City halls, hospitals and large offices send folders, parcels and drinks between floors all day, and staff walk with them. The operator of such a building wants an indoor delivery robot: a closed, self-driving cabinet on wheels that rides the lifts and hands each load only to its addressee. It must carry two loads for different people on one trip and keep them locked even when its power fails. It shows notices that can be read across a lobby, and lets a standing person identify himself.

The operator runs the fleet and pays for its repairs. His own technicians must reach fuses, boards and worn drive parts with hand tools. One person must be able to roll a dead robot out of a lift. Anyone beside the robot must be able to stop it, whatever its software does.

It works on hard floors and short carpet, among people, and is wiped down daily. The building's charging docks are fixed: two sprung contacts, 70 and 90 mm above the floor, giving 28.6 V and 8 A.

The maker builds 300 a year. It has a machine shop, an electronics bench and an assembly hall, and buys from the usual foundries, moulders, sheet metal shops, extruders, printers, platers and catalogue suppliers.

| Need | Target |
|---|---|
| Loads | 2 of 15 kg, each 320 x 320 x 240 mm |
| Width; height | at most 600; 1,350 mm |
| Circle for turning on the spot | at most 700 mm |
| Empty mass | at most 85 kg |
| Speed | at least 1 m/s |
| Ramp, to climb and stand on | 6 degrees |
| Lift sill; gap | 8; 30 mm |
| Stop from full speed, level | within 0.7 m |
| Push at 1.1 m height, any side, no wheel lifting | 75 N |
| Force of a door on a trapped hand | at most 50 N |
| Spill kept inside | 1.5 litres |
| Running time | 9 hours |

## Design

**What the ramp and the lift ask**

At the mass limit the loaded robot weighs 85 + 30 = 115 kg. Standing on 6 degrees takes 115 x 9.81 x sin 6° = 118 N at the floor. Climbing adds some 2% rolling drag, so 141 N. Turning on the spot calls for two driven wheels on a line through the middle.

**An oval with the loads stacked**

A rectangle 600 mm wide inside a 700 mm turning circle could be only 360 mm long. An oval of 535 x 590 mm sweeps a circle of 604 mm. Two loads side by side would get less than 300 mm each in a 600 mm width, so the compartments stand one above the other, over a base that holds the battery and the drives.

The bottom plate is 6.35 mm steel, low down, with the 8 kg battery in its opening. Four 20 x 40 mm aluminium posts carry the two ceilings, and each cargo floor stands on five standoffs on the plate below it. Floors and ceilings are 3 mm aluminium.

**Keeping the driven wheels on the floor**

Driven wheels and castors fixed to one rigid plate would leave the tyres hanging over a sill. Sprung drive wheels would follow the floor, but their grip would not grow with the cargo. I join each drive wheel to its front castor by a rocker. The chassis rides on the two rockers and two rear castors, and the tyres carry about 36% of the weight, cargo included: 406 N at 115 kg. Ballast over the rear castors, which the push calls for, takes the loaded robot from 97 to 109 kg and this share to 36 x 97 / 109 = 32%.

The pivot lies 96 mm ahead of the axle and 130 mm above the floor. An 8 mm sill under a tyre turns the rocker about 3.4 degrees against the body, and rubber stops allow 6. Each pivot carries about 406 N on two 12 x 12 mm polymer bushes, which is 1.4 MPa. The rockers and pivot blocks are milled from 6061 aluminium, because bush seats, axle seat and threads must lie true to each other.

**Drive, brakes and the risk of nosing over**

Each wheel needs 141 / 2 x 0.0825 = 5.8 N m to climb. A bought hub motor with a 165 mm tyre gives 7 N m continuously and 1.2 m/s at 139 rpm. A separate motor and reducer would need a transmission and more room between the wheels. The motor's two 6003 bearings see about 200 N each side, far below their rating.

The brakes close without power. Standing asks 4.9 N m of each and they give 6.5, or 158 N together. Much stronger would be worse: I estimate that the rear castors lift at 0.23 g, which at 97 kg is 0.23 x 97 x 9.81 = 219 N, or 9 N m a wheel. A latching knob behind the hatch lifts both brakes through cables, so a dead robot can be rolled.

**Doors that clear the corridor and stay locked**

A plain hinged leaf would swing some 200 mm out at the person in front. I hang each half-width leaf on an arm and a guide link. It lifts out and moves aside, and then stands about 45 mm ahead of the body and 110 mm beside it.

On the ramp a leaf of under 1 kg asks 0.12 N m. The worm gear motor can give 3.5 and its board limits it to 2, for a stroke of 2.1 s. A friction coupling slips at 2.8 N m, so about 23 N at the arm's end (2.8 / 0.12) moves an unlocked leaf by hand and spares the gears. A spring pushes a 6 mm bolt into the guide link, and a powered solenoid draws it.

**Skins for 300 a year**

Body, base, cap and leaves are vacuum formed from ABS with 3 mm walls. Injection tools for shells of this size don't suit 300 sets. Forming asks for draft and no undercuts, so the white body parts at the sides and at a level seam 730 mm up. Forming also varies the wall, so every fixing block is cemented to the inner face while a fixture holds it by its hole. Ribs and tongues are laser cut from ABS, which bonds with the same cement. Small deep shapes, such as the switch box, are printed in ABS. Wheel covers, side covers and fan troughs repeat in pairs, need exact edges and are moulded.

Sheet steel brackets are laser cut, bent and zinc plated. The door arms are sawn from their own extrusion, then machined at hub and eye in one holding.

**Screens, sight and air**

A 21.5 inch monitor stands upright in the rear, and a 10.1 inch touch screen lies in the cap's front slope. The scanner looks out through a slot at 244 mm. Three depth cameras cover the front. Four sensors watch the floor under the front and rear edges, and two look from the head at the floor a metre ahead of the castors, which is beyond the stopping distance.

Two fans draw 20 m³/h past the monitor and computer; 85 W warms that air by 13 K. A drained trough under each outlet keeps spilt drinks off the electronics.

**Wires that are hard to cross**

The computer's and the monitor's supplies climb the left side, the scanner's and the doors' leads the right. Small plugs that could do harm in each other's sockets differ in pin count. The battery's and the drives' large plugs are alike, and swapping them could bypass the battery's fuse, so the drives need a plug of another size. Each contact of the stop button breaks the coil of one of two relays in series, which cuts the drives without software. The motor cables have slack loops at the rockers.

**Building it and getting back in**

The rear castors and both rocker groups go on the bottom plate, then the electronics tray, the deck with its posts, and the battery from below. The base shells slide on level. The storeys follow upward, then the body panels and the cap, and the door skins are bonded last.

Two screws behind the hatch free the rear base shell, which opens the power and base boards, the fuses and the battery plug with the robot standing. With its cover off and its clamp slackened through holes in the bottom plate, a hub motor slides out through the wheel arch. Changing a motor or the battery needs a stand, because their screws are reached from below.

**Check against the brief**

- Loads: room met, with 353 x 381 mm of flat floor in the tray and 293 mm above its rim, or 347 x 375 and 261 mm with a 50 mm rim. The 15 kg on each floor is to be load tested.
- Width and height: met with the doors shut, 535 and 1,203 mm with the cap's screw heads, or about 1,227 with a stop button on the roof.
- Turning circle: met, 604 mm with the doors shut.
- Dock heights: met, two brass bars centred 70 and 90 mm up stand 1 mm proud of the base.
- Mass: estimated at 67 kg, or 79 with 12 kg of ballast, to be weighed.
- Speed: met on the level, 1.2 m/s. The controller keeps to 0.5 m/s on slopes.
- Ramp: the torque suffices for climbing and standing; the grip is to be tested. It needs a floor grip of about 0.4, or 0.45 with that ballast, so a wet smooth ramp is out: the robot could slide into someone. It can't tell that a floor is wet, so staff must close a ramp in its map before they mop it, and until it is dry.
- Sill and gap: the swing suffices, and a 75 mm castor sinks 3 mm into a 30 mm gap. Crossing is to be tested with the ballast in, which the rear castors must lift over the sill.
- Stop: 1.2² / (2 x 158 / 115) = 0.52 m if the tyres grip; to be tested.
- Push: missed. From the side I estimate 80 to 95 N, depending on how the castors trail. From behind, the rear castors carry 28% of 657 N at 276 mm from the pivots, so about 50 N lifts them, and the body pitches toward the rockers' stops. That is the price of the rockers. So 12 kg of ballast must go over the rear castors, which adds 12 x 9.81 x 276 / 1,100 = 30 N and makes about 80. With so little to spare, pushes from every side are to be tested.
- Door force: estimated under 40 N, to be tested.
- Spill: met on the level, unless a large box fills the tray; sloshing under the brakes is to be tested. Missed on 6 degrees: 1.5 litres would stand 30 mm deep at the low edge, but the tray is only 18 mm high and holds about 0.4 litres there. A 50 mm rim cures both and leaves 261 mm above it; only a large box on the ramp would still cut it to 0.9 litres, or 0.7 if it stands at the low edge. Is that enough?
- Running time: 1,120 Wh over 9 hours allows 124 W. Screens, computer, sensors and lights take about 77 W, which leaves 47 for driving and losses; to be tested.

The weakest spot is braking with both loads pushed against the doors, where the estimated margin before the rear castors lift is only about 0.01 g. The ballast must widen it; braking tests have to prove that, with the upper load alone too. Without power, the door bolts can be lifted only after the cap is off. The one stop button sits in the back, 260 mm above the floor, so a person in front has to reach round and stoop. The roof needs a second one, within reach from every side and wired in series with it.

These changes are not yet in the model that follows. It must not go among people before the ballast, the roof button and the new plug are in and the braking tests passed.

design.py (build123d, millimetres) builds the pieces and their assembly, and ends with product, the parts list, where each made piece names the folder of its shop programs. Its other words: bodies: what moves as one, the first standing still; joins: how the copies of a body hold; joints: a tree, each at 0 in the pose drawn; stops: copies that meet at the end of a range; loops: pins that close a linkage; couples: gears, screws, belts and cables; rolls: how it runs on the floor; cables: drawn only; order: each copy with the way it comes from, and how far; show: about six seconds of the product at work; along: threaded on before the wire is fixed; carries: the load of its use; yearly: how many are made in a year; spec: the ratings, loads, sizes and flows of such a product; drives: what moves each axis; tools: tool points with their payload. Part 1 of 5:

FILE: design.py
"""Indoor courier robot: two hub motors and four castors carry two bolted compartments and a portrait display.

x lies along the wheel axles, +y is forward (the doors), -y the rear (display, stop button, hatch)."""
import math
from functools import cache

from build123d import *


# ---- Plan outline: four crowns joined by four corners. An "inset" is measured inward from it.
WIDTH, LENGTH, HEIGHT = 535, 590, 1200
CROWN_R, CORNER_R = 535, 222
WALL = 3  # formed ABS
SEAM, BUTT = 0.6, 0.2  # open seams, and those that are drawn tight

# ---- Grey base
SKIRT_Z, BASE_TOP = 20, 314
TUCK_IN, TUCK_Z, TUCK_R = 20, 42, 45  # the skirt rounds under
LEDGE_Z, BAND_Z, BAND_IN = 282, 288, 10
HOOD_FOOT, HOOD_TOP = 81, 66  # half widths of the hood that breaks the light band
CHANNEL_Y, CHANNEL_W, CHANNEL_TOP, CHANNEL_R = -289, 116, 294, 36
POCKET_Y, POCKET_Z, POCKET_LAND = -256, 230, 6
STOP_Z, STOP_HOLE = 260, 16.2
HATCH_SIZE, HATCH_Z, HATCH_R, HATCH_GAP, HATCH_BEVEL = 96, 141, 9, 1.2, 2
ARCH_R, ARCH_Z, COVER_GAP = 103, 89, 0.8
NOTCH_W, NOTCH_Z = 116, 31
SIDE_COVER, SIDE_COVER_Y, SIDE_COVER_Z = (88, 49, 15), -121, 234
SIDE_COVER_T = 2.5
SIDE_SEAT, SIDE_SEAT_WAY, SIDE_MAGNET_WAYS = (4, 2, 16), -15, (-9.5, -22.5)  # lap behind the shell, ledge and depth
STRIP_Z, STRIP_H, STRIP_X = 300, 16, 95
LIGHT_SLOT_H, LIGHT_SLOT_X, LIGHT_SLOT_Y = 12, 98, 4  # lets the light through the band
RAIL_IN, RAIL_W, RAIL_T, RAIL_FOOT, LED_W = 19, 5, 9.53, 9, 8  # carries the LEDs behind the slot
SCAN_Z, SCAN_GROOVE_H, SCAN_GROOVE_DEEP, SCAN_GROOVE_FROM = 244, 46, 15, 4.5
SCAN_SLOT_H, SCAN_SLOT_Y = 30, 50
CONTACT_ZS, CONTACT_L, CONTACT_H = (70, 90), 80, 10  # dock contacts
CAMERA_WINDOW, UP_WINDOW = (96, 22, 4), (112, 32, 4)  # each clears its camera's field of 87 x 58 degrees
BASE_WINDOW_ZS, HEAD_WINDOW_Z = (122, 180), 1100
PANE_T, NOSE_PANE, NOSE_PANE_Z, HEAD_PANE = 1, (124, 98), 153, (112, 32)

# ---- White body
BODY_IN, BODY_Z, SEAM_Z, CAP_Z = 1, 319, 730, 1118
FLAT_Y, FLAT_W, FLAT_EDGE_R = -262, 252, 96  # the display's flat
FLAT_FADE = (335, 515)
DISH_DEEP, DISH_FADE_Y, DISH_FOOT, DISH_BROW = 7, (190, 80), (385, 500), (1078, 1036)  # shallow dish in each side
WINDOW, WINDOW_Z = (280, 490, 9), 789
VENT_Y, VENT_ZS, VENT_HOLE, VENT_PITCH = -123, (628, 929), 2, 8
CAP_FLARE, CAP_TOP_IN = (22, 1136), 62
BROW_Y, BROW_SLOPE = 70, 17  # the cap's front slope
TOUCH_WINDOW, TOUCH_DOWN = (224, 142, 6), 92
GRILLE_X, GRILLE_END, GRILLE_SLOTS, GRILLE_SLOT, GRILLE_PITCH = 146, 106, (6, 2), (38, 4.5), (7.5, 42)  # the fans' outlets beside the touch screen
DOORWAY_W, DOORWAY_H, DOORWAY_R, DOOR_GAP = 410, 339, 24, 2.5
LEAF_BACK_Y = 215  # where a leaf's outer edge is cut blunt
FLOOR_ZS = (359, 747)  # undersides of the two cargo floors

# ---- Stock gauges and threads
GAUGE_16, GAUGE_14, GAUGE_11, PLATE_T, QUARTER, HALF_INCH = 1.52, 1.9, 3.04, 4.76, 6.35, 12.7
CLEAR = {3: 3.4, 4: 4.5, 5: 5.5, 6: 6.6}
PITCH = {3: 0.5, 4: 0.7, 5: 0.8, 6: 1}
PILOT = {2.2: 1.7, 2.9: 2.3, 3.5: 2.7}  # holes in plastic for tapping screws
INSERT_KNURL, INSERT_BITE, INSERT_FLANGE = 6.5, 0.4, (8, 0.8)  # M4 heat-set inserts, as long as their lugs are thick
LUG_BORE = round(INSERT_KNURL - INSERT_BITE, 1)
DOWEL, LARGE_WASHER = (6, 14), (12, 4.3, 1)  # ISO 2338, ISO 7093
CLINCH_D, CLINCH_H, BOARD_T = 4.2, 10, 1.6  # M3 clinch standoffs
CLINCH_NUT_D = 5.4  # the hole for an M4 clinch nut
GROMMET_D, GROMMET_BORE = 30, 24
FLANGE_T, BUSH_PRESS = 1, 0.06  # polymer bushes are this much larger than their H7 seats
MAGNET = (6, 3)
PORT, PLUG_H, PLUG_GRIP = (13, 7, 4), 10, 0.02  # a socket in a bought unit, how far its plug stands out, and how tight it is
USB_PLUG_H = 30  # a straight USB plug with its strain relief
CONNECTORS = {"XH": (2.5, 4.9, 5.8, 7, 9.8), "VH": (3.96, 3.9, 8.5, 11, 16.5), "XT60": (7.2, 8.3, 8.1, 10, 18)}  # pitch, length beyond the pins, width, height alone and plugged
PIN_HOLES = {"XH": 1, "VH": 1.7, "XT60": 4.5}

# ---- Chassis
PLATE_Z, TRAY_Z = 32, 186
PLATE_TOP, TRAY_TOP, DECK_Z = PLATE_Z + QUARTER, TRAY_Z + GAUGE_11, BODY_Z - PLATE_T
PLATE_IN, TRAY_IN, TRAY_REAR, DECK_IN = 16, 7, -240, 11
SPACERS = [(s * 205, e * 102) for s in (1, -1) for e in (1, -1)] + [(0, 168), (0, -168)]
SPACER_TAP, FORK_TAP, CONTACT_TAP, DOOR_EYE_TAP = 15, 16, 11.5, 14  # depths of tapped holes
LUG_W, LUG_L, LUG_T, LUG_REACH = 30, 28, 8, 20
SKIRT_LUG_W, SKIRT_LUG_IN = 15, 30
SKIRT_LUG_WAYS, COVER_LUG_WAY, BAND_LUG_WAYS, TRAY_LUG_IN = (20, 90, 160), 10.5, (68, 112), WALL + LUG_REACH
TRAY_LUG_WAYS, REST_LUG_WAYS, BAND_LUG_Z = (25, 155), (62, 118), DECK_Z - 1
PIN_SLOT, PIN_SLOT_RUN, PIN_SLOT_FLARE = DOWEL[0] + 0.4, 8, 8
SHELL_ANGLE_X, SHELL_ANGLE_WAYS, SHELL_ANGLE_LEG, SHELL_ANGLE_HOLE = 22, (81, 99), 37, 28
TRAY_GROMMETS = [(112, 0), (-112, 0), (-60, -205), (70, 122), (-70, 122)]
TRUNK, TRUNK_D, TRUNK_CLAMP_ZS = (218, 12), 20.4, (70, 230)
KEY_WAY_D = 7  # holes that let a tool through
BAFFLE, BAFFLE_R = [(232, 100), (48, 190), (-48, 190), (-232, 100)], 20
TAB_L, WALL_PLAY = 30, 0.5

# ---- Drive wheels and suspension
# On each side a rocker joins the drive wheel to the front castor; the chassis rides on the two rockers and the rear castors.
# The tyres so carry 36% of the weight, cargo included, and their wide track meets every push from the side.
WHEEL_D, WHEEL_W, TRACK = 165, 45, 420
AXLE_Z = WHEEL_D / 2
AXLE_D, AXLE_FLATS, AXLE_L, ROTOR_D, STATOR_D, STATOR_TEETH = 17, 14, 78, 126, 104, 27
STACK_L, HUB_MAGNETS, HUB_MAGNET = 24, 30, (2.5, 10)
TOOTH_W, TOOTH_H, TOOTH_TIP, TOOTH_GAP = 5.5, 18, 2, 2
AXLE_PORT_D, AXLE_PORT_Z = 6.5, -6  # lets the cable out of the axle, between the inner bearing and the stator's web
HUB_BRAKE, WHEEL_ROOM, WHEEL_BAY_L, BRAKE_BAY_L = (110, 12), 5, 172, 110  # tyre and brake keep this room to the bottom plate over the whole swing
LEVER_R, LEVER_W, LEVER_T, LEVER_BORE, LEVER_Z, LEVER_LEAN, BRAKE_EAR = 68, 12, 3, 90, 4, 8, 38  # the brake's hand release, and the ears for its cable
HUB_BEARING, HUB_BEARING_ZS = (17, 35, 10), (-20, 9)  # 6003
ARM_X, ARM_W, ARM_H, ARM_Z = 150, 32, 26, 76
ARM_TAIL_Y, ARM_KNEE_YS, ARM_NOSE_Y, ARM_NOSE_H = -76, (26, 34), 218, 16
AXLE_SHOULDER = TRACK / 2 - ARM_X - ARM_W / 2  # the flats end here, against the rocker's side, and so set the track
PIVOT_Y, PIVOT_Z, PIVOT_R = 96, 130, 14  # a pivot high and well forward keeps the rear castors down under the brakes
SWING = 6  # degrees each way; a 10 mm sill takes 4.2, the foot of a 7 degree ramp 5
PIN_D, PIN_PLAY, PIN_HEAD, CLIP_GROOVE = 12, 0.03, (15, 3), (9, 1.15)  # DIN 6799 9
PIVOT_BUSH = (12, 14, 12, 20)
FORK_W, FORK_L, FORK_GAP, FORK_FLOOR = 60, 40, ARM_W + 2 * FLANGE_T + 0.3, 96  # the pivot block
FORK_AT = (ARM_X, PIVOT_Y + PIVOT_R - FORK_L / 2)
FORK_SCREWS, FORK_DOWELS, FORK_DOWEL_DEEP, FORK_SLOT = (40, 26), 44, 10, (7, DOWEL[0] + 0.04)
BEAM_H, BEAM_Z, BEAM_SCREWS = 40, 72, (40, 18)
CLAMP_SCREWS, CLAMP_L, CLAMP_T = (16, 36), 56, HALF_INCH  # the same four hold the castor's outrigger
ROD_Y, ROD_D, ROD_L, ROD_TAP, ROD_SLOT, ROD_BUFFER = -50, 9.525, 100.5, 16, (28, 14), (30, 20)  # the stops; the rod stays 2 mm clear of its slot

# ---- Apparatus castors
CASTOR_X, CASTOR_Y, CASTOR_D, CASTOR_W, CASTOR_H, CASTOR_TRAIL = 120, 180, 75, 25, 100, 25
CASTOR_PLATE, CASTOR_HOLES, CASTOR_T, CASTOR_BAY = 60, 48, 2.5, 67
FRONT_CASTOR, FRONT_BAY, FRONT_BAY_WAY = (100, 192), 77, 45  # the rocker swings this castor 10 mm to and fro
BRIDGE_YS = (81, 110, 226, 256)  # inner toe, inner leg, outer leg, outer toe
BRIDGE_SCREWS = [(80, 91), (-80, 91), (25, 246), (-25, 246)]

# ---- Battery, sensors and boards in the base
BATTERY, STRAP_Y, STRAP_W, STRAP_SCREW_X = (184, 148, 135), 42, 24, 107
GLAND_Y, GLAND_Z, BATTERY_BAY, PAN_SCREW_X = -4, 100, [(192, 160, 4), (236, 112, 4)], 126  # the pack goes in from below, its leads through the bay's right end
BATTERY_PAD, PAD_ROOM, PAD_PITCH = (20, 20), 4, 156  # 6 mm foam at the straps' corners, squeezed by a third
EAR_T, STRIP_T = 2, 1.5  # screw ears of cased units; an LED strip
CLIFF_AT, CLIFF_SIZE, CLIFF_HOLES, CLIFF_EYE = [(34, 258), (68, -254)], (30, 14, 10), 22, 10
# Four cliff sensors look straight down, and guard creeping and backing at 0.3 m/s. Two more look from the head at the floor 1 m ahead of
# the castors and outside the wheels' track: the loaded robot stops in 0.5 m from 1.2 m/s, and in 0.7 from 0.5 m/s down a 7 degree ramp at a grip of 0.45.
LOOKOUT_WAY, LOOKOUT_AT, LOOKOUT_TILT, LOOKOUT_HOLE, LOOKOUT_HOLE_Z = 78, (-14, 31), 50, 16, 18
LOOKOUT_W, LOOKOUT_LEG, LOOKOUT_SCREW = 34, -22, -32
SCANNER_Y, SCANNER_W, SCANNER_HOLES, SCANNER_LEAD_Y = 228, 60, 44, 207
DRIVER, DRIVER_HOLES = (150, 97, 31), (142, 70)
DRIVER_PORTS = {"supply": (40, -42), "bus": (-40, -42), 1: (56, 0), -1: (-56, 0)}
CAMERA, CAMERA_HOLES, CAMERA_TILT = (90, 25, 25), 45, 25
NOSE_Y, NOSE_W, NOSE_KNEE_Z, NOSE_SCREWS, UP_CAMERA_RISE = 262, 120, 143, [(48, 226), (-48, 226)], 16.5
BLOCK, BLOCK_SCREW_X, CONTACT_T, CONTACT_SCREW_X = (116, 42, 19), 50, 15, 22
RING_HOLE, RING_PALM, RING_TUBE, RING_REACH = 4.3, (8, 1.6), (4.2, 2.6, 7), 14  # M4 ring terminal
SLEEVE, SLEEVE_HOLE = (8, 4.3, 20), 8.2  # from a ring terminal through the block to its contact, so that the screw clamps metal only
HEAD_CAMERA_AT, HEAD_SCREWS = (260, 1118), [(25, 218), (-25, 218)]
POWER_BOARD, POWER_AT = (180, 140), (104, -136)  # open to the hand once the rear base shell is slid off
# Spare pins key the plugs: leads that would do harm in each other's sockets differ in their count.
POWER_SOCKETS = {
    "battery": (77, 14, "XT60", 2), "drives": (-72, 52, "XT60", 2), "charger": (78, -18, "VH", 2), "dock": (78, -42, "VH", 2), "signals": (-74, 14, "XH", 9), "controller": (-76, -14, "VH", 4),
    "switch": (-74, -42, "XH", 8), "release": (-78, -52, "XH", 2), "stop": (-62, -60, "XH", 4), "display": (-40, -60, "XH", 6), "scanner": (-20, -60, "XH", 6), "computer": (22, -60, "VH", 3),
}
FUSE_AT, FUSE_PEG = (54, 22), 2.4
BASE_BOARD, BASE_BOARD_AT = (110, 80), (-122, -132)
BASE_SOCKETS = {
    "supply": (-30, -31, "VH", 4), "bus": (28, 31, "XH", 5), "signals": (-2, 31, "XH", 9), "driver": (-30, 31, "XH", 5), "strip right": (28, -31, "XH", 7), "strip left": (0, -31, "XH", 7),
    **{f"cliff {2 * row + k}": (side * 44, y, "XH", 3) for row, y in enumerate((14, -14, 0)) for k, side in ((1, 1), (2, -1))},
}
BOARD_EDGE = 6  # from the edges to the screws

# ---- Service hatch
HATCH_SCREW, PAD, PAD_Z = (38.5, 160), (29, 32, 3), 114
PAD_RING, PAD_BAR, PAD_RELIEF, PAD_SCREWS = (19, 13), (2.4, 8), 2, [(-9.5, 11.5), (9.5, -11.5)]
PAD_T, PAD_GRIP = 4, (14, 2.8, 2.8)  # a hollow under its lower edge takes a fingernail
HINGE_Y, HINGE_Z, HINGE_W, HINGE_PIN, HATCH_OPEN = CHANNEL_Y + 6.5, 172, 17, (3, 20), 132
BOX_OUT, BOX_IN, BOX_DEEP, BOX_FLOOR = (104, 110), (94.6, 101), 28, 2
SWITCH_AT, INLET_AT, KNOB_AT = (27, 116), (-27, 116), (0, 150)
MAGNET_Z, MAGNET_GAP = 100, 1.2  # across this gap the catch holds with under 4 N
KNOB, KNOB_RISE, KNOB_STROKE, KNOB_ROD, KNOB_THREAD, KNOB_CASE, KNOB_YOKE = (24, 8), 22, 20, 6, 12, (22, 18, 30), (14, 7, 4)  # the brake release
KNOB_NECK, KNOB_NUT, KNOB_FOOT, SHEATH_D, SHEATH_R = 6, 3, BOX_FLOOR + KNOB_RISE - KNOB[1], 5, 40

# ---- Upper frame
STOREY_H, FLOOR_IN, FLOOR_REAR = 330, 12.5, -218
SILL_W, SILL_IN = 448, BODY_IN + WALL + 1  # floor and ceiling end just behind the shut leaves, and take a push on them
DOOR_MID = (STOREY_H + GAUGE_11) / 2
CEILING_ZS = [z + STOREY_H for z in FLOOR_ZS]
ROOF_Z = CEILING_ZS[1] + GAUGE_11
POST, FRONT_POST, REAR_POST, POST_TAP, POST_LIP = (40, 20), (205, 132), (165, -210), 20, 1.6
ANGLE_LEG, ANGLE_W, ANGLE_HOLE = 30, 18, 21
POST_STOP = (5.2, 10)  # holes in the slots' floors take the screws' tips, and so set the heights
FLOOR_STANDOFFS = [(205, -130), (-205, -130), (205, 55), (-205, 55), (0, 212)]
FRONT_LUG_WAY, SIDE_LUG_WAYS, LUG_HOLE = 45, (3, 4), 4.8  # the hole leaves an M4 screw room to set the seams, and the insert a rim to bear on
DECK_LUG_WAYS, TOP_LUG_X = (-84, -96), 50  # the rear panel's hold under and over the display
SHELL_RIB_ZS, SHELL_RIB_W, RIB_PLAY, STRAP = (520, 585, 880, 1015), 16, 0.3, (5, 16)  # the strap laps the level seam
BACK_RIB_Z, BACK_RIB_W = 531, 25
TONGUE_ZS, TONGUE_T, TONGUE_ROOT, TONGUE_LAP, TONGUE_STEP = (328, 430, 670, 790, 948, 1095), 6, 30, 14, 12  # the side ribs end in tongues too
KEY_WAYS, KEY_X, KEY_W, KEY_LAP = (-8, 8, 55), 115, 14, 12  # keys in the cap's rim
CAP_POSTS, CAP_POST_TAP = [(178, 45), (-178, 45), (80, -180), (-80, -180)], 14
LINER, LINER_R = [(186.5, 158), (186.5, -194.5), (-186.5, -194.5), (-186.5, 158)], 40
LINER_TAB_YS, LINER_VENT = (-90, 85), (120, 250)
PAN, PAN_Y, PAN_H, PAN_WALL, PAN_DRAFT, PAN_FILLET, PAN_STOP = (368, 396, 42), 6, 18, 2, 6, 6, (100, 210)  # the cargo tray holds a spill of 2 litres
LAMP, LAMP_Y, LAMP_HOLES = (240, 16, 8), -10, 224
DISPLAY, PICTURE, VESA = (292, 502, 33), (268, 476), 100
DISPLAY_PLATE, DISPLAY_SCREWS = (368, 150), (350, 120)
TOUCH_SIZE, TOUCH_PLAY, TOUCH_VESA = (236, 154, 12), 1.2, 75
TOUCH_GAP, GASKET_W = 2.2, 4.5  # the cap squeezes the screen's 3.2 mm foam gasket by 31%
STAND_X, STAND_L, STAND_TOE, STAND_YS, STAND_SCREWS = 52, 92, 78, (134, 190), [(69, 144), (69, 180)]
SEAT_SIZE, SEAT_DEEP, SEAT_MOUTH, SEAT_MOUTH_DEEP = 56, 13, (42, 48, 8), 7  # the mouth clears every hole of a patch
TROUGH_L, TROUGH_W, TROUGH_WALL, TROUGH_FALL, TROUGH_DRAFT, WEIR, FAN_BOSS = 169, 48, 2.5, 2, 1, (1.8, 8), (7, 7)  # from the drain to the fan's axis
COMPUTER, COMPUTER_AT, ROUTER, ROUTER_AT, AMPLIFIER, AMPLIFIER_AT = (130, 110, 48), (0, -115), (70, 60, 24), (-135, -115), (50, 40, 16), (135, -115)
COMPUTER_PORTS, PORT_Z, USB_Z = {"supply": -51, "head camera": -34, "touch": -17, "bus": 0, "scanner": 17, "camera 1": 34, "camera 2": 51}, 34, 10
USB_X, USB_LOOP_Y = 40, -216
DISPLAY_PORTS = {"supply": -100, "video": 0}
DOOR_BOARD, DOOR_BOARD_AT = (150, 80), (0, 60)
BOARD_LID, LID_WINDOW, LID_SCREWS = (184, 100, 6), (156, 86, 3), (170, 70)
DOOR_SOCKETS = {
    "bus in": (52, -31, "XH", 5), "bus out": (28, -31, "XH", 5), "lamp": (-28, -31, "XH", 2),
    **{f"{name} {side}": (side * x, y, "XH", pins) for name, x, y, pins in (("fan", 64, -10, 2), ("motor", 62, 12, 4), ("shut", 16, 31, 3), ("bolt", 29, 31, 2), ("open", 42, 31, 3)) for side in (1, -1)},
}

# ---- Door linkage: a four-bar of arm, leaf and guide link
DOOR_SHAFT_AT, DOOR_ARM_L, DOOR_ARM_WAY, DOOR_OPEN = (196, 180), 120, 152, 100
ELBOW_L, ELBOW_WAY, ELBOW_R = 48, 200, 22
OUTWARD = 35  # the way from a door's shaft to the shell; motor, cross screws and spring pin lie along it
DOOR_ARM_H, DOOR_ARM_T, DOOR_HUB_R, DOOR_EYE_R, DOOR_SCREW_Z = 120, 3, 12, 6, 40
LINK_ROOT, LINK_TIP, LINK_W, LINK_MAGNET = (130, 190), (20, 245), 16, 44
LINK_BOLT, LINK_BUFFER, DOOR_BUFFER = 72, 36, (12, 8)  # places along the link; the rubber stop of the open door
BOLT_CASE, BOLT_EARS, BOLT_D, BOLT_STROKE, BOLT_HOLE = (25, 25, 38), 35, 6, 6, 8
BOLT_OUT, BOLT_KNOB = 9, (12, 4)  # how far the shot bolt stands out; the knob on its tail
SHAFT_D, JOURNAL, SPIGOT, HUB_BORE, HUB_VOID = 15.875, (7.96, 7), (11.97, 16), 16, 14  # the arm's hub is extruded small, and reamed H7
SLIP_D, SLIP_L, SLIP_NECK, SLIP_NUT_H, SLIP_BOSS, SLIP_BORE, SLIP_SOCKET = 32, 46, (16, 8), 8, (24, 18), 12, 13  # the slip coupling
SPRING_PIN, SHIM = (4, 2.4, 24), (10, 5, 0.5)  # ISO 8752; DIN 988, which spreads a shoulder's load on aluminium
LINK_JOURNAL, LINK_PILOT, LINK_THROW, LINK_PIN_HEAD, LINK_PIN_TAP, LINK_BOSS = 10, (7, 2.7), 0.3, 4, 12, 22  # the link's eccentric root pin
LINK_BUSH = (LINK_JOURNAL, 12, 10, 18)
SHAFT_BUSH, DOOR_BUSH, END_PLAY = (8, 10, 5.5, 15), (6, 8, 10, 12), 0.3  # bushes: bore, outside, length, flange
RIB_T = LINK_T = 9.53
LIP, LIP_X, SEAL_W = (12, 320), 4.4, 6  # the 6.4 mm foam strips of two leaves meet in the middle, squeezed 31%
RIB_BACK_Y, STILE, STILE_AT, LIP_NOTCH = 224, (44, 220), (38, 40), 3
SHAFT_Z = GAUGE_11 + FLANGE_T
SHAFT_L = STOREY_H - SHAFT_Z - SLIP_L - 0.6
REED, REED_HOLE_Y = (24, 7, 6), 7

# ---- Door gearmotor
WORM_BOX_L = 58  # gearbox length
WORM_BOX_W = 40  # gearbox width
WORM_BOX_H = 33  # gearbox height
WORM_END = 18  # from the shaft to the gearbox's far end
WORM_MOTOR = 31.5  # motor diameter
WORM_MOTOR_L = 52  # motor length
WORM_SHAFT = 8  # output shaft's diameter
WORM_OUT = 15  # shaft beyond the mounting face
WORM_FLAT = 7  # shaft across its flat
WORM_FLAT_L = 12  # length of the flat
WORM_BOSS = 13  # diameter of the bush round the shaft
WORM_BOSS_H = 1  # height of that bush
WORM_HX = 48  # fixing holes, along the gearbox
WORM_HY = 30  # fixing holes, across
WORM_SCREW = 4  # fixing thread, metric coarse
WORM_DEEP = 6  # depth of the thread

# ---- Stop button
STOP_D = 16  # threaded body in the hole
STOP_COLLAR = 20  # collar diameter
STOP_COLLAR_H = 5  # collar height
STOP_HEAD = 30  # mushroom head diameter
STOP_HEAD_H = 14  # head height
STOP_RISE = 27  # head's top above the panel
STOP_TRAVEL = 4  # travel to the latch
STOP_PANEL = 2  # panel thickness that the nut is drawn for
STOP_MAX_PANEL = 3.5  # thickest panel
STOP_NUT = 20  # fixing ring diameter
STOP_NUT_H = 4  # fixing ring height
STOP_DEEP = 28  # depth behind the panel's front, without solder tabs
STOP_BLOCK_W = 8.8  # width of one contact block
STOP_BLOCK_L = 17.8  # length of the contact blocks
STOP_BLOCKS = 2  # contact blocks side by side
STOP_TERM_W = 2.8  # solder tab's width
STOP_TERM_T = 0.5  # solder tab's thickness
STOP_TERM_L = 6  # solder tab's length

# ---- Main switch
ROCKER_L = 21  # rim length, in front of the panel
ROCKER_W = 15  # rim width
ROCKER_RIM = 2  # rim thickness
ROCKER_CUT_L = 19.2  # cut-out length
ROCKER_CUT_W = 13  # cut-out width
ROCKER_PANEL_MIN = 0.8  # thinnest panel
ROCKER_PANEL_MAX = 2.5  # thickest panel
ROCKER_DEPTH = 12.5  # body depth behind the panel's front, without the tabs
ROCKER_TILT = 10  # tilt of the rocker to either side
ROCKER_TAB_W = 4.8  # width of the push-on tabs
ROCKER_TAB_L = 7.5  # length of the tabs
ROCKER_TABS = [[0, 0], [7, 0]]  # tabs' places, x and y

# ---- Charging socket, GX20
GX_RING = 2  # pins on the circle
GX_PC = 11  # pins' circle
GX_PIND = 2.5  # pin diameter
GX_THREAD = 20  # thread, pitch 1 mm
GX_FRONT = 13  # from the panel's back to the front end
GX_FLANGE = 24  # flange diameter
GX_FT = 2.5  # flange thickness
GX_REAR = 20  # diameter behind the flange
GX_BACK = 8.5  # from the panel's back to the insert's end
GX_CUP = 5  # length of the solder cups
GX_L = 26.5  # length overall
GX_INSIDE = 17  # bore for the plug
GX_NUT = 23  # nut across flats
GX_NUTT = 2  # nut thickness

# ---- Fan
FAN_S = 50  # side of the square frame
FAN_T = 15  # depth of the frame
FAN_P = 40  # pitch of the four screw holes
FAN_HOLE = 4.3  # screw hole
FAN_FL = 7.5  # thickness of each of the two flanges
FAN_BORE = 47.2  # air duct's inner diameter
FAN_HUB = 25  # rotor hub's diameter
FAN_BLADES = 7  # blades
FAN_ARMS = 3  # struts that hold the motor
FAN_ARM = 2.2  # depth of the struts
FAN_WIRE = 1.2  # lead's outer diameter

# ---- Loudspeaker
SPEAKER_W = 40  # frame's width, both ways
SPEAKER_DEEP = 18  # depth behind the flange
SPEAKER_CUT = 37  # cut-out
SPEAKER_PITCH = 33  # between the screw holes, both ways
SPEAKER_HOLE = 3.2  # screw hole
SPEAKER_TRAY = 8  # basket depth
SPEAKER_MAG = 30  # magnet diameter
SPEAKER_MAG_T = 6  # magnet thickness
SPEAKER_MAG_ID = 14  # magnet's hole
SPEAKER_PLATE = 2  # thickness of each steel plate at the magnet

# ---- Shoulder screw, ISO 7379
SHOULDER_D = 6  # shoulder diameter, h8
SHOULDER_L = 12  # shoulder length, +0.25 / 0
SHOULDER_M = 5  # thread, major diameter
SHOULDER_PITCH = 0.8  # thread pitch
SHOULDER_B = 9.5  # thread length below the shoulder, neck included
SHOULDER_NECK = 3.86  # neck diameter between thread and shoulder
SHOULDER_NECKW = 2.4  # neck length, without thread
SHOULDER_RELIEF = 2  # grinding relief under the head, where the shoulder doesn't guide
SHOULDER_HEAD = 10  # head diameter
SHOULDER_K = 4.5  # head height
SHOULDER_HEX = 3  # hexagon socket, across flats
SHOULDER_SOCKET = 2.4  # socket depth

# ---- Hammer nut for a 6 mm slot
HAMMER_THREAD = 5  # thread diameter
HAMMER_L = 10  # length of the hammer head, across the groove
HAMMER_W = 5.8  # width of the head, which passes the opening
HAMMER_B = 3.1  # thickness under the lips
HAMMER_BEVEL = 1  # bevel at the head's lower ends
HAMMER_RIB = 1.3  # height of the neck that stands in the opening
HAMMER_LEAF = (14, 4, 0.9)  # length, width and rise of the spring leaf that keeps it in place


# ---------------------------------------------------------------- Outlines

UP = (Align.CENTER, Align.CENTER, Align.MIN)
DOWN = (Align.CENTER, Align.CENTER, Align.MAX)
SIDES, FLIP = (1, -1), Rot(180, 0, 0)


def polar(radius, angle):
    return Vector(radius * math.cos(math.radians(angle)), radius * math.sin(math.radians(angle)))


def heading(v):
    return math.degrees(math.atan2(v.Y, v.X))


def apex(a, ra, b, rb):
    """The point ra from a and rb from b, to the left of the way from a to b."""
    d = (b - a).length
    return a + polar(ra, heading(b - a) + math.degrees(math.acos((ra * ra + d * d - rb * rb) / (2 * ra * d))))


def ease(value, start, end):
    t = min(max((value - start) / (end - start), 0), 1)
    return t * t * (3 - 2 * t)


def both(points):
    """The points with their mirror images across the centre line."""
    return [(s * tuple(p)[0], tuple(p)[1]) for p in points for s in SIDES]


def facing(y):
    """A sketch plane square to y, whose coordinates are x and z."""
    return Plane.XZ.offset(-y)


SIDE_CENTRE, END_CENTRE = Vector(WIDTH / 2 - CROWN_R, 0), Vector(0, LENGTH / 2 - CROWN_R)
CORNER_CENTRE = apex(SIDE_CENTRE, CROWN_R - CORNER_R, END_CENTRE, CROWN_R - CORNER_R)
CORNER_FROM, CORNER_TO = heading(CORNER_CENTRE - SIDE_CENTRE), heading(CORNER_CENTRE - END_CENTRE)


def rim(angle, inset=0):
    """The point of the plan outline at which it faces the given way."""
    way = polar(1, angle)
    folded = heading(Vector(abs(way.X), abs(way.Y)))
    centre, radius = (SIDE_CENTRE, CROWN_R) if folded < CORNER_FROM else (CORNER_CENTRE, CORNER_R) if folded < CORNER_TO else (END_CENTRE, CROWN_R)
    p = centre + polar(radius - inset, folded)
    return Vector(math.copysign(p.X, way.X), math.copysign(p.Y, way.Y))


def on_rim(angle, inset, z):
    return Location(rim(angle, inset) + Vector(0, 0, z), (0, 0, angle))


@cache
def bow(inset, start=0, end=180):
    """The plan outline between two ways."""
    breaks = [k * 180 + s * a for k in (-1, 0, 1, 2) for s in SIDES for a in (CORNER_FROM, CORNER_TO)]
    angles = [start, *sorted(a for a in breaks if start < a < end), end]
    return Wire([Edge.make_three_point_arc(rim(a, inset), rim((a + b) / 2, inset), rim(b, inset)) for a, b in zip(angles, angles[1:])])


@cache
def flat_stern(inset):
    """The rear half of the outline where it carries the display's flat."""
    way, small = polar(1, -CORNER_FROM), Vector(FLAT_W / 2, FLAT_Y - BODY_IN + FLAT_EDGE_R)
    gap = rim(-CORNER_FROM) - small
    radius = (gap.length**2 - FLAT_EDGE_R**2) / (2 * (gap.dot(way) - FLAT_EDGE_R))
    large = rim(-CORNER_FROM) - way * radius
    turn = heading(small - large)
    arcs = [[c + polar(r - inset, t) for t in (a, (a + b) / 2, b)] for c, r, a, b in ((small, FLAT_EDGE_R, -90, turn), (large, radius, turn, -CORNER_FROM), (SIDE_CENTRE, CROWN_R, -CORNER_FROM, 0))]
    left = [[Vector(-p.X, p.Y) for p in arc[::-1]] for arc in arcs[::-1]]
    return Wire([*(Edge.make_three_point_arc(*a) for a in left), Edge.make_line(left[-1][-1], arcs[0][0]), *(Edge.make_three_point_arc(*a) for a in arcs)])


def oval(inset):
    return Face(bow(inset, CORNER_FROM, CORNER_FROM + 360))


def rounded(corners):
    """A face from corners (x, y) or (x, y, radius)."""
    points, turns = [Vector(tuple(c)[:2]) for c in corners], []
    for a, b, c, corner in zip(points[-1:] + points, points, points[1:] + points, corners):
        radius = corner[2] if isinstance(corner, tuple) and len(corner) > 2 else 0
        u, v = (a - b).normalized(), (c - b).normalized()
        half = math.radians(u.get_angle(v)) / 2
        turns.append([b + u * (radius / math.tan(half)), b + (u + v).normalized() * (radius / math.sin(half) - radius), b + v * (radius / math.tan(half))] if radius else [b])
    edges = []
    for turn, following in zip(turns, turns[1:] + turns):
        edges += [Edge.make_three_point_arc(*turn)] if len(turn) > 1 else []
        edges += [Edge.make_line(turn[-1], following[0])] if (turn[-1] - following[0]).length > 1e-6 else []
    face = Face(Wire(edges))
    return face if face.normal_at().Z > 0 else rounded(corners[::-1])


def shifted(corners, by):
    """Anticlockwise corners moved inward, with their radii to match."""
    moved = []
    for a, b, c in zip(corners[-1:] + corners, corners, corners[1:] + corners):
        u, v = (Vector(b[:2]) - Vector(a[:2])).normalized(), (Vector(c[:2]) - Vector(b[:2])).normalized()
        p = Vector(b[:2]) + Vector(-u.Y - v.Y, u.X + v.X) * (by / (1 + u.dot(v)))
        moved.append((p.X, p.Y, b[2] - by * math.copysign(1, u.cross(v).Z) if any(b[2:]) else 0))
    return moved


def moulding(corners, path, core=()):
    """A profile of (outward, z) carried along a level path, and joined to the core that it surrounds."""
    solids = list(core)
    for edge in path.order_edges():
        face = Location(edge @ 0, (0, 0, heading(edge % 0) - 90)) * (Plane.XZ * rounded(corners))
        if edge.geom_type == GeomType.LINE:
            solids.append(Solid.extrude(face, edge @ 1 - edge @ 0))
        else:
            solids.append(Solid.revolve(face, math.degrees(edge.length / edge.radius), Axis(edge.arc_center, (0, 0, 1))))
    return solids[0].fuse(*solids[1:], glue=True)


# ---------------------------------------------------------------- Grey base


def recess(corners, floor_y, mouth_y, draft, wall):
    """The room of a drafted recess in the rear, as it is on the face that lies `wall` under the skin. The corners are those of its mouth."""
    slope, wider = math.tan(math.radians(draft)), wall / math.cos(math.radians(draft))
    return Solid.make_loft([facing(y) * rounded(shifted(corners, (y - mouth_y) * slope - wider)).outer_wire() for y in (floor_y + wall, mouth_y - 1)], ruled=True)


@cache
def base_barrel(wall, hooded, past=0):
    """The base without recesses, `wall` under its skin, carried on `past` its trimmed edges."""
    low, core = SKIRT_Z - 20, 60
    side = [(0, LEDGE_Z, 6), (-BAND_IN, BAND_Z, 4), (-BAND_IN, BASE_TOP + 20)] if not hooded else [(0, BASE_TOP + 20)]
    profile = shifted([(-core, low), (-TUCK_IN * (TUCK_Z - low) / (TUCK_Z - SKIRT_Z), low), (0, TUCK_Z, TUCK_R), *side, (-core, BASE_TOP + 20)], wall)
    middle = Solid.extrude(Pos(0, 0, profile[0][1]) * oval(core - wall), (0, 0, profile[-1][1] - profile[0][1]))
    with BuildPart() as barrel:
        add(moulding(profile, bow(0, CORNER_FROM, CORNER_FROM + 360), [middle]))
        with Locations((0, 0, SKIRT_Z - past)):
            Box(2 * WIDTH, 2 * LENGTH, BASE_TOP - SKIRT_Z + 2 * past, align=UP, mode=Mode.INTERSECT)
    return barrel.part


@cache
def base_rear_form(wall, past=0):
    draft, rise = math.radians(28), BASE_TOP - BAND_Z
    lean = HOOD_FOOT - HOOD_TOP
    hood = [(-HOOD_FOOT - lean, BAND_Z - rise), (HOOD_FOOT + lean, BAND_Z - rise), (HOOD_TOP - lean, BASE_TOP + rise), (lean - HOOD_TOP, BASE_TOP + rise)]
    half, land = CHANNEL_W / 2, POCKET_LAND
    channel = [(-half, -20), (half, -20), (half, CHANNEL_TOP, CHANNEL_R), (-half, CHANNEL_TOP, CHANNEL_R)]
    pocket = [(land - half, POCKET_Z, 14), (half - land, POCKET_Z, 14), *shifted(channel, land)[2:]]
    with BuildPart() as cheeks:
        loft([facing(CHANNEL_Y + y) * rounded(shifted(hood, wall / math.cos(draft) - y * math.tan(draft))) for y in (-12, 24)], ruled=True)
        add(base_barrel(wall, True, past), mode=Mode.INTERSECT)
    with BuildPart() as form:
        add([base_barrel(wall, False, past), cheeks.part])
        split(bisect_by=Plane.XZ)
        add(recess(shifted(channel, -6 * math.tan(math.radians(62))), CHANNEL_Y, CHANNEL_Y - 6, 62, wall), mode=Mode.SUBTRACT)
        add(recess(pocket, POCKET_Y, CHANNEL_Y, 9, wall), mode=Mode.SUBTRACT)
        floor = lambda y: min(form.faces().filter_by(Plane.XZ), key=lambda f: abs(f.center().Y - y - wall))
        fillet(floor(POCKET_Y).edges(), 5 + wall)
        fillet(floor(CHANNEL_Y).inner_wires()[0].edges(), 6 - wall)
    return form.part


@cache
def base_front_form(wall, past=0):
    half = SCAN_GROOVE_H / 2
    lip = [(-SCAN_GROOVE_DEEP, 6 - half, 5), (-2, -half, 9), (4, -half - 18), (9, -half - 18)]
    profile = shifted(lip + [(c[0], -c[1], *c[2:]) for c in lip[::-1]], -wall)
    tip = shifted(profile, 0.1)[:4]
    with BuildPart() as end:  # the scanner's groove runs out in a round end
        revolve(Plane.XZ * rounded([(tip[0][0], 0), *tip, (tip[-1][0], 0)]), Axis.X, 180)
    with BuildPart() as form:
        add(base_barrel(wall, False, past))
        split(bisect_by=Plane.XZ, keep=Keep.BOTTOM)
        with Locations((0, 0, SCAN_Z)):
            add(moulding(profile, bow(0, SCAN_GROOVE_FROM, 180 - SCAN_GROOVE_FROM)), mode=Mode.SUBTRACT)
        with Locations(*[on_rim(90 + s * (90 - SCAN_GROOVE_FROM), 0, SCAN_Z) * Rot(90 - 90 * s, 0, 0) * Pos(0, -0.2) for s in SIDES]):
            add(end.part, mode=Mode.SUBTRACT)
    return form.part


def arch(gap=0):
    """The wheel cover's outline, in y and z."""
    with BuildSketch() as outline:
        SlotCenterToCenter(2 * ARCH_Z, 2 * (ARCH_R - gap), rotation=90)
    return outline.sketch


def window(size, u, z):
    with BuildSketch() as outline:
        with Locations((u, z)):
            RectangleRounded(*size)
    return outline.sketch


def grown(size, by):
    return size[0] + 2 * by, size[1] + 2 * by, size[2] + by


def slit(start, end, z, high):
    return window((abs(end - start), high, 0.45 * high), (start + end) / 2, z)


def light_slots(end):
    with BuildPart() as slots:
        for s in SIDES:
            extrude(Plane.XZ * slit(s * LIGHT_SLOT_X, s * WIDTH, STRIP_Z, LIGHT_SLOT_H), LENGTH, both=True)
        extrude(Plane.YZ * slit(end * LIGHT_SLOT_Y, end * LENGTH, STRIP_Z, LIGHT_SLOT_H), WIDTH, both=True, mode=Mode.INTERSECT)
    return slots.part


HATCH_WINDOW = (HATCH_SIZE, HATCH_SIZE, HATCH_R)
NOSE_WINDOWS = [*(((CONTACT_L + 4, CONTACT_H + 3, 4), z) for z in CONTACT_ZS), *zip((CAMERA_WINDOW, UP_WINDOW), BASE_WINDOW_ZS)]
# Under the electronics tray, against the front shell or the switch box; x points inward.
SHELL_ANGLES = {
    1: [on_rim(way, WALL + 0.1, TRAY_Z) * Rot(0, 0, 180) for way in SHELL_ANGLE_WAYS],
    -1: [Location((s * SHELL_ANGLE_X, CHANNEL_Y + WALL + BOX_DEEP + 0.1, TRAY_Z), (0, 0, 90)) for s in SIDES],
}
SHELL_SCREWS = {end: [angle * Location((-WALL - 0.1, 0, -SHELL_ANGLE_HOLE), (0, -90, 0)) for angle in SHELL_ANGLES[end]] for end in SIDES}
ANGLE_SCREWS = [(angle * Pos(SHELL_ANGLE_HOLE, 0)).position for end in SIDES for angle in SHELL_ANGLES[end]]


def make_rear_base_shell():
    with BuildPart() as shell:
        add(base_rear_form(0))
        add(base_rear_form(WALL), mode=Mode.SUBTRACT)
        split(bisect_by=facing(-SEAM / 2))
        extrude(Plane.YZ * arch(), WIDTH, both=True, mode=Mode.SUBTRACT)
        extrude(Plane.YZ * window(SIDE_COVER, SIDE_COVER_Y, SIDE_COVER_Z), WIDTH, both=True, mode=Mode.SUBTRACT)
        extrude(Plane.XZ * window(HATCH_WINDOW, 0, HATCH_Z), LENGTH, mode=Mode.SUBTRACT)
        loft([facing(CHANNEL_Y + HATCH_BEVEL - grow) * window(grown(HATCH_WINDOW, grow), 0, HATCH_Z) for grow in (-0.5, HATCH_BEVEL + 0.5)], ruled=True, mode=Mode.SUBTRACT)
        add(light_slots(-1), mode=Mode.SUBTRACT)
        with Locations(Location((0, POCKET_Y, STOP_Z), (90, 0, 0))):
            Hole(STOP_HOLE / 2, 2 * WALL)  # panel hole of a 16 mm stop button
    return shell.part


def make_front_base_shell():
    with BuildPart() as shell:
        add(base_front_form(0))
        add(base_front_form(WALL), mode=Mode.SUBTRACT)
        split(bisect_by=facing(SEAM / 2), keep=Keep.BOTTOM)
        extrude(Plane.YZ * arch(), WIDTH, both=True, mode=Mode.SUBTRACT)
        add(light_slots(1), mode=Mode.SUBTRACT)
        extrude(Plane.YZ * slit(SCAN_SLOT_Y, LENGTH, SCAN_Z, SCAN_SLOT_H), WIDTH, both=True, mode=Mode.SUBTRACT)
        for size, z in NOSE_WINDOWS:
            extrude(Plane.XZ * window(size, 0, z), -LENGTH, mode=Mode.SUBTRACT)
        with Locations(*SHELL_SCREWS[1]):
            Hole(CLEAR[5] / 2, 2 * WALL)
    return shell.part


def wheel_notch():
    half, rise = NOTCH_W / 2, NOTCH_Z - SKIRT_Z
    return rounded([(-half - 2 * rise, SKIRT_Z - rise), (half + 2 * rise, SKIRT_Z - rise), (half - 2 * rise, NOTCH_Z, 40), (2 * rise - half, NOTCH_Z, 40)])


def make_wheel_cover():
    with BuildPart() as cover:
        extrude(Plane.YZ * arch(COVER_GAP), WIDTH)
        add(base_barrel(0, False), mode=Mode.INTERSECT)
        add(base_barrel(WALL, False), mode=Mode.SUBTRACT)
        extrude(Plane.YZ * wheel_notch(), WIDTH, mode=Mode.SUBTRACT)
    return cover.part


def hoop(inset, thick, z, high):
    """An upright band along the plan outline, with its middle at z."""
    with BuildPart() as band:
        with BuildSketch(Plane.XY.offset(z)):
            add(oval(inset))
            add(oval(inset + thick), mode=Mode.SUBTRACT)
        extrude(amount=high / 2, both=True)
    return band.part


SIDE_MAGNETS = [Location(rim(way, WALL) - Vector(2, 0), (0, -90, 0)) for way in SIDE_MAGNET_WAYS]  # on a side cover's back; z points inward
SIDE_SEAT_AT = on_rim(SIDE_SEAT_WAY, SIDE_SEAT[2], 0) * Rot(0, 90, 0)


def make_side_cover():
    """Two magnets hold it on its seat; a blade in the seam lifts it out."""
    with BuildPart() as bosses:
        with Locations(*[place * Pos(0, 0, 1) for place in SIDE_MAGNETS]):
            Cone(MAGNET[0] / 2 + 1.8, MAGNET[0] / 2 + 1.5, 8, align=DOWN)
            Cone(MAGNET[0] / 2 + 0.05, MAGNET[0] / 2 + 0.1, 1, align=DOWN, mode=Mode.SUBTRACT)
            Cone(MAGNET[0] / 2 - 0.8, MAGNET[0] / 2 - 0.6, 8, align=DOWN, mode=Mode.SUBTRACT)
        add(hoop(WALL / 2, 20, 0, SIDE_COVER[1]), mode=Mode.INTERSECT)
    with BuildPart() as cover:
        extrude(Plane.YZ.offset(WIDTH / 2 - 50) * window(grown(SIDE_COVER, -COVER_GAP / 2), SIDE_COVER_Y, 0), 50, taper=0.75)
        add(hoop(0, SIDE_COVER_T, 0, 2 * SIDE_COVER[1]), mode=Mode.INTERSECT)
        add(bosses.part)
    return cover.part


def make_side_cover_seat():
    """Bonded behind a side port. The cover lies on its magnets, and its ledge keeps the cover from rocking"""
    lap, ledge, deep = SIDE_SEAT
    with BuildPart() as frame:
        extrude(Plane.YZ * window(grown(SIDE_COVER, lap), SIDE_COVER_Y, 0), WIDTH)
        extrude(Plane.YZ * window(grown(SIDE_COVER, -ledge), SIDE_COVER_Y, 0), WIDTH, mode=Mode.SUBTRACT)
        for end, place in zip(SIDES, SIDE_MAGNETS):
            with BuildSketch(Plane(place).offset(MAGNET[1])):
                SlotCenterPoint((0, end * 3.5), (0, 0), MAGNET[0] + 4)
            extrude(amount=deep)
            with Locations(place * Pos(0, 0, MAGNET[1])):
                Cylinder(MAGNET[0] / 2 + 0.1, MAGNET[1], align=UP, mode=Mode.SUBTRACT)
        add(hoop(WALL + 0.05, 2 * deep, 0, 2 * SIDE_COVER[1]), mode=Mode.INTERSECT)
    with BuildPart() as seat:
        add(SIDE_SEAT_AT.inverse() * frame.part)
        split(bisect_by=Plane.XY)
    return seat.part


def quarter(inset, thick, high, x, y):
    """What lies beyond x and y of a band along the plan outline."""
    with BuildPart() as band:
        add(hoop(inset, thick, 0, high))
        with Locations((x, y)):
            Box(WIDTH, LENGTH, 2 * high, align=(Align.MIN, Align.MIN, Align.CENTER), mode=Mode.INTERSECT)
    return band.part


def make_light_diffuser():
    """Each base shell carries its own two, which butt at the side seams"""
    return quarter(BAND_IN - WALL - 0.05, WALL, STRIP_H, STRIP_X, BUTT / 2)


def make_light_rail():
    """Stands behind a light slot on a foot at each end; the LED strip sticks to its outer edge"""
    with BuildPart() as rail:
        add(quarter(BAND_IN + WALL + 0.05, RAIL_IN + RAIL_W - BAND_IN - WALL - 0.05, RAIL_T, LIGHT_SLOT_X - RAIL_FOOT, SEAM / 2))
        add(quarter(0, RAIL_IN, STRIP_H, LIGHT_SLOT_X, SEAM / 2 + RAIL_W), mode=Mode.SUBTRACT)
    return rail.part


NOSE_PANE_R, HEAD_PANE_R = CROWN_R - WALL - 0.05, CROWN_R - BODY_IN - WALL - 0.05


def pane(size, radius):
    """Bonded behind the cameras' windows. It curves about the z axis, starting from +x"""
    with BuildPart() as glass:
        with BuildSketch(Plane.XZ), Locations((radius - PANE_T / 2, 0)):
            Rectangle(PANE_T, size[1])
        revolve(axis=Axis.Z, revolution_arc=math.degrees(size[0] / radius))
    return glass.part


def make_nose_pane():
    return pane(NOSE_PANE, NOSE_PANE_R)


def make_head_pane():
    return pane(HEAD_PANE, HEAD_PANE_R)


# ---------------------------------------------------------------- White body

SECTION_POINTS, SECTION_STEP = 80, 14

@cache
def stations(inset, end):
    """Evenly spaced points of a half outline: as an oval, and with the display's flat."""
    seam = math.degrees(BUTT / CROWN_R)
    plain = bow(inset, seam, 180 - seam) if end > 0 else bow(inset, 180, 360)
    flat = plain if end > 0 else flat_stern(inset)
    return [(plain @ (k / SECTION_POINTS), flat @ (k / SECTION_POINTS)) for k in range(SECTION_POINTS + 1)]


def dish(y, z):
    return DISH_DEEP * ease(abs(y), *DISH_FADE_Y) * ease(z, *DISH_FOOT) * ease(z, *DISH_BROW)


def body_line(z, wall, end):
    """The level section of the front (end = 1) or rear (-1) half, `wall` under its skin."""
    points = [a + (b - a) * ease(z, *FLAT_FADE) for a, b in stations(BODY_IN + wall, end)]
    points = [Vector(p.X - math.copysign(dish(p.Y, z), p.X), p.Y, z) for p in points]
    return Edge.make_spline(points, parameters=list(range(len(points))))


def body_half(end, z0, z1, outer=0, inner=WALL):
    """A half shell lofted through level sections; without `inner`, the solid behind it."""
    count, sections = round((z1 - z0) / SECTION_STEP), []
    for k in range(count + 1):
        a = body_line(z := z0 + (z1 - z0) * k / count, outer, end)
        b = body_line(z, inner, end) if inner else None
        sections.append(Wire([a, Edge.make_line(a @ 1, b @ 1), b, Edge.make_line(b @ 0, a @ 0)] if b else [a, Edge.make_line(a @ 1, a @ 0)]))
    return Solid.make_loft(sections)


LOWER_SHELL, UPPER_SHELL = (BODY_Z, SEAM_Z - SEAM / 2), (SEAM_Z + SEAM / 2, CAP_Z - BUTT)
VENT_HOLES = [((i - (n - 1) / 2) * VENT_PITCH, (row - 3) * VENT_PITCH * math.sin(math.radians(60))) for row, n in enumerate((4, 5, 4, 5, 4, 5, 4)) for i in range(n)]


@cache
def vent(side, z):
    """The middle of a perforated patch, on the skin: z points outward."""
    line = body_line(z, 0, -1)
    t = min((k / 1000 for k in range(750, 950)), key=lambda t: abs((line @ t).Y - VENT_Y))
    p, along = line @ t, line % t
    return Plane((side * p.X, p.Y, z), (side * along.X, along.Y, 0), (side * along.Y, -along.X, 0)).location


def rear_shell(span, vent_z):
    """Each storey's shell parts at its widest line, so that it leaves the forming tool"""
    with BuildPart() as shell:
        add(body_half(-1, *span))
        extrude(facing(FLAT_Y) * window(WINDOW, 0, WINDOW_Z), 3 * WALL, both=True, mode=Mode.SUBTRACT)
        with Locations(*[vent(s, vent_z) * Pos(p) for s in SIDES for p in VENT_HOLES]):
            Cylinder(VENT_HOLE / 2, 4 * WALL, mode=Mode.SUBTRACT)
    return shell.part


def doorway(floor_z, gap=0):
    return window((DOORWAY_W - 2 * gap, DOORWAY_H - 2 * gap, DOORWAY_R - gap), 0, floor_z + DOOR_MID)


def front_shell(span, floor_z, *windows):
    with BuildPart() as shell:
        add(body_half(1, *span))
        for outline in (doorway(floor_z), *windows):
            extrude(Plane.XZ * outline, -LENGTH, mode=Mode.SUBTRACT)
    return shell.part


def make_lower_rear_shell():
    return rear_shell(LOWER_SHELL, VENT_ZS[0])


def make_upper_rear_shell():
    return rear_shell(UPPER_SHELL, VENT_ZS[1])


def make_lower_front_shell():
    return front_shell(LOWER_SHELL, FLOOR_ZS[0])


LOOKOUTS = [on_rim(90 - s * (90 - LOOKOUT_WAY), 0, ROOF_Z) * Rot(0, 0, -90) for s in SIDES]  # y points outward


def make_upper_front_shell():
    with BuildPart() as shell:
        add(front_shell(UPPER_SHELL, FLOOR_ZS[1], window(CAMERA_WINDOW, 0, HEAD_WINDOW_Z)))
        with Locations(*[place * Location((0, 0, LOOKOUT_HOLE_Z), (90, 0, 0)) for place in LOOKOUTS]):
            Cylinder(LOOKOUT_HOLE / 2, 6 * WALL, mode=Mode.SUBTRACT)
    return shell.part


SEAM_X = WIDTH / 2 - BODY_IN - WALL  # the shells' inner face at the side seams, but for the dish


def tongue():
    """About the right side seam. Bonded to one shell, it laps behind the other with a bevelled end."""
    with BuildSketch() as plan:
        add(rounded([(-TONGUE_T, -TONGUE_ROOT), (1, -TONGUE_ROOT), (1, TONGUE_LAP / 2), (-TONGUE_T / 2, TONGUE_LAP), (-TONGUE_T, TONGUE_LAP)]))
        with Locations((SIDE_CENTRE.X - SEAM_X - 0.1, 0)):
            Circle(SEAM_X - SIDE_CENTRE.X, mode=Mode.INTERSECT)
    return plan.sketch


def make_seam_tongue():
    """A pair, one on each panel, keeps a side seam flush both ways"""
    with BuildPart() as block:
        extrude(tongue(), RIB_T / 2, both=True)
    return block.part


def lining(end, wide):
    """A level band of arcs inside the front shells, or inside the rear ones from the display to the right seam."""
    (start, arcs), sides = (0, 30) if end > 0 else (0.66, 14), []
    for wall in (WALL + 0.1, WALL + wide):
        line = Pos(0, 0, -SEAM_Z) * body_line(SEAM_Z, wall, end)
        sides.append(Wire([Edge.make_three_point_arc(*[line @ (start + (1 - start) * (k + t) / arcs) for t in (0, 0.5, 1)]) for k in range(arcs)]))
    with BuildSketch() as band:
        add(Face(Wire([*sides[0].edges(), *[Edge.make_line(sides[0] @ t, sides[1] @ t) for t in (0, 1)], *sides[1].edges()])))
        with Locations((0, FLAT_Y)):
            Rectangle(DISPLAY[0] + 6, 2 * DISPLAY[2], mode=Mode.SUBTRACT)
    return band.sketch


def seam_strap(end):
    """Bonded behind the level seam, it makes one panel of a lower and an upper shell"""
    with BuildPart() as strap:
        extrude(lining(end, STRAP[0]), STRAP[1] / 2, both=True)
    return strap.part


def make_front_seam_strap():
    return seam_strap(1)


def make_rear_seam_strap():
    return seam_strap(-1)


def make_rear_rib():
    """Bonded on edge beside the display. Its notch sits on a rear post, which so takes a push on the robot's back"""
    with BuildPart() as rib:
        with BuildSketch():
            add(lining(-1, SHELL_RIB_W))
            with Locations((SEAM_X - DISH_DEEP, 0)):
                add(split(tongue(), Plane.XZ, Keep.BOTTOM, mode=Mode.PRIVATE))
            with Locations((REAR_POST[0] + POST[0] / 2 + RIB_PLAY, REAR_POST[1] - POST[1] / 2)):
                add(rounded([(0, 0), (-POST[1], 0), (-POST[1] - 6, -POST[1])]))
                Rectangle(*POST, align=(Align.MAX, Align.MIN), mode=Mode.SUBTRACT)
        extrude(amount=RIB_T / 2, both=True)
    return rib.part


def make_front_rib():
    """Bonded on edge in the side, it slides with its round foot onto a front post"""
    foot = POST[1] / 2
    with BuildPart() as rib:
        with BuildSketch():
            add(lining(1, SHELL_RIB_W))
            with Locations((0, SEAM)):
                Rectangle(WIDTH, FRONT_POST[1] + POST[0] / 2, align=(Align.MIN, Align.MIN), mode=Mode.INTERSECT)
            with Locations((SEAM_X - DISH_DEEP - 0.1, SEAM)):
                add(split(FLIP * tongue(), Plane.XZ, mode=Mode.PRIVATE))
            with Locations((FRONT_POST[0] + POST[1] / 2 + RIB_PLAY + foot, FRONT_POST[1])):
                Circle(foot)
        extrude(amount=RIB_T / 2, both=True)
    return rib.part


def make_back_rib():
    """Bonded under the display's window, it bridges the rear posts; the cooling air passes between its feet"""
    skin, post = FLAT_Y + WALL + 0.1, REAR_POST[1] - POST[1] / 2
    half = [(FLAT_W / 2, skin), (REAR_POST[0], skin + BACK_RIB_W / 2), (REAR_POST[0], post), (REAR_POST[0] - POST[0] / 2, post), (FLAT_W / 2, skin + BACK_RIB_W, 10)]
    with BuildPart() as rib:
        extrude(rounded(half + [(-c[0], *c[1:]) for c in half[::-1]]), RIB_T / 2, both=True)
    return rib.part


def make_door_leaf():
    """The right leaf about the doorway's middle height; turned over, it is the left one"""
    with BuildPart() as leaf:
        extrude(Plane.XZ * doorway(-DOOR_MID, DOOR_GAP), -LENGTH)
        add(hoop(BODY_IN, WALL, 0, DOORWAY_H), mode=Mode.INTERSECT)
        split(bisect_by=Plane.YZ.offset(DOOR_GAP / 2))
        split(bisect_by=facing(LEAF_BACK_Y), keep=Keep.BOTTOM)
    return leaf.part


BROW = Location((0, BROW_Y, HEIGHT), (-BROW_SLOPE, 0, 0))
TOUCH = BROW * Pos(0, TOUCH_DOWN, 0)
TOUCH_BACK = -WALL - TOUCH_GAP - TOUCH_SIZE[2]
GRILLES = {side: BROW * Pos(side * GRILLE_X, GRILLE_END) for side in SIDES}
DRAIN = (BROW * Pos(0, GRILLE_END + 0.5, -WALL - 0.3)).position  # where a trough's floor meets the slots' lower ends
TROUGH = Location(DRAIN, (-TROUGH_FALL, 0, 0))


def cap_plan(inset):
    return Wire([*bow(inset).edges(), *flat_stern(inset).edges()])


def cap_side(wall):
    """A rounded shoulder, a flared foot and a cone, as (outward, z)."""
    shoulder, low, core = CAP_Z + 6, CAP_Z - 24, FLAT_EDGE_R - 2
    return shifted([(-core, low), (1.2 - BODY_IN, low), (-0.3 - BODY_IN, shoulder, 8), (-CAP_FLARE[0], CAP_FLARE[1], 40), (-CAP_TOP_IN, HEIGHT), (-core, HEIGHT)], wall)


@cache
def cap_form(wall, past=0):
    """The roof slopes down to the front."""
    profile = cap_side(wall)
    core, low, _ = profile[0]
    middle = Solid.extrude(Pos(0, 0, low) * Face(cap_plan(-core)), (0, 0, HEIGHT - low - wall))
    with BuildPart() as form:
        add(moulding(profile, cap_plan(0), [middle]))
        split(bisect_by=Plane.XY.offset(CAP_Z - past))
        split(bisect_by=Plane(BROW).offset(-wall), keep=Keep.BOTTOM)
        roof = [f for f in form.faces().filter_by(GeomType.PLANE) if f.normal_at().Z > 0.9 and f.center().Y > FLAT_Y / 2]
        fillet({e for f in roof for e in f.edges()}, 12 - wall)
    return form.part


def grille():
    """Slots that run down the slope, about their lower ends."""
    with BuildSketch() as slots, Locations((0, -(GRILLE_SLOT[0] + GRILLE_PITCH[1]) / 2)), GridLocations(*GRILLE_PITCH, *GRILLE_SLOTS):
        SlotOverall(*GRILLE_SLOT, rotation=90)
    return slots.sketch


def make_cap():
    """Formed apart from the upper shells, with a seam under its shoulder"""
    with BuildPart() as cap:
        add(cap_form(0))
        add(cap_form(WALL, 1), mode=Mode.SUBTRACT)
        extrude(TOUCH * window(TOUCH_WINDOW, 0, 0), WALL + 1, both=True, mode=Mode.SUBTRACT)
        for place in GRILLES.values():
            extrude(place * grille(), WALL + 1, both=True, mode=Mode.SUBTRACT)
        bore(CLEAR[5], 2 * WALL, [(*p, HEIGHT + 1) for p in CAP_POSTS])
    return cap.part


def make_cap_key():
    """Bonded on edge in the cap's shoulder, it laps down behind the shells' top edge; x points outward, y up"""
    face = -BODY_IN - WALL - 0.1
    with BuildPart() as key:
        with BuildSketch():
            add(rounded([(face - KEY_W, -KEY_LAP), (face - 4, -KEY_LAP), (face, -KEY_LAP / 2), (face, 2 * KEY_LAP), (face - KEY_W, 2 * KEY_LAP)]))
            add(Pos(0, -CAP_Z) * rounded(cap_side(WALL + 0.05)), mode=Mode.INTERSECT)
        extrude(amount=RIB_T / 2, both=True)
    return key.part


# ---------------------------------------------------------------- Features that many pieces share


def grid(across, along, at=(0, 0)):
    return [(at[0] + s * across / 2, at[1] + e * along / 2) for s in SIDES for e in (SIDES if along else (0,))]


def board_screws(size, at=(0, 0)):
    """At the corners, and halfway along the edges of a large board."""
    long, wide = (side - 2 * BOARD_EDGE for side in size)
    halfway = grid(long, 0, at) + [(at[0], at[1] + e * wide / 2) for e in SIDES]
    return grid(long, wide, at) + (halfway if long > 150 else [])


def ear_screws(size, at=(0, 0)):
    return grid(size[0] + 10, 0, at)


def pierce(d, points):
    """Round holes in the sketch that is being drawn."""
    with Locations(*[tuple(p)[:2] for p in points]):
        Circle(d / 2, mode=Mode.SUBTRACT)


def bore(d, depth, places):
    """Blind holes in the part that is being built, each down the z of its place."""
    with Locations(*places):
        Cylinder(d / 2, depth, align=DOWN, mode=Mode.SUBTRACT)


def aimed(at, way):
    """A place whose z points the given way."""
    return Plane(at, z_dir=way).location
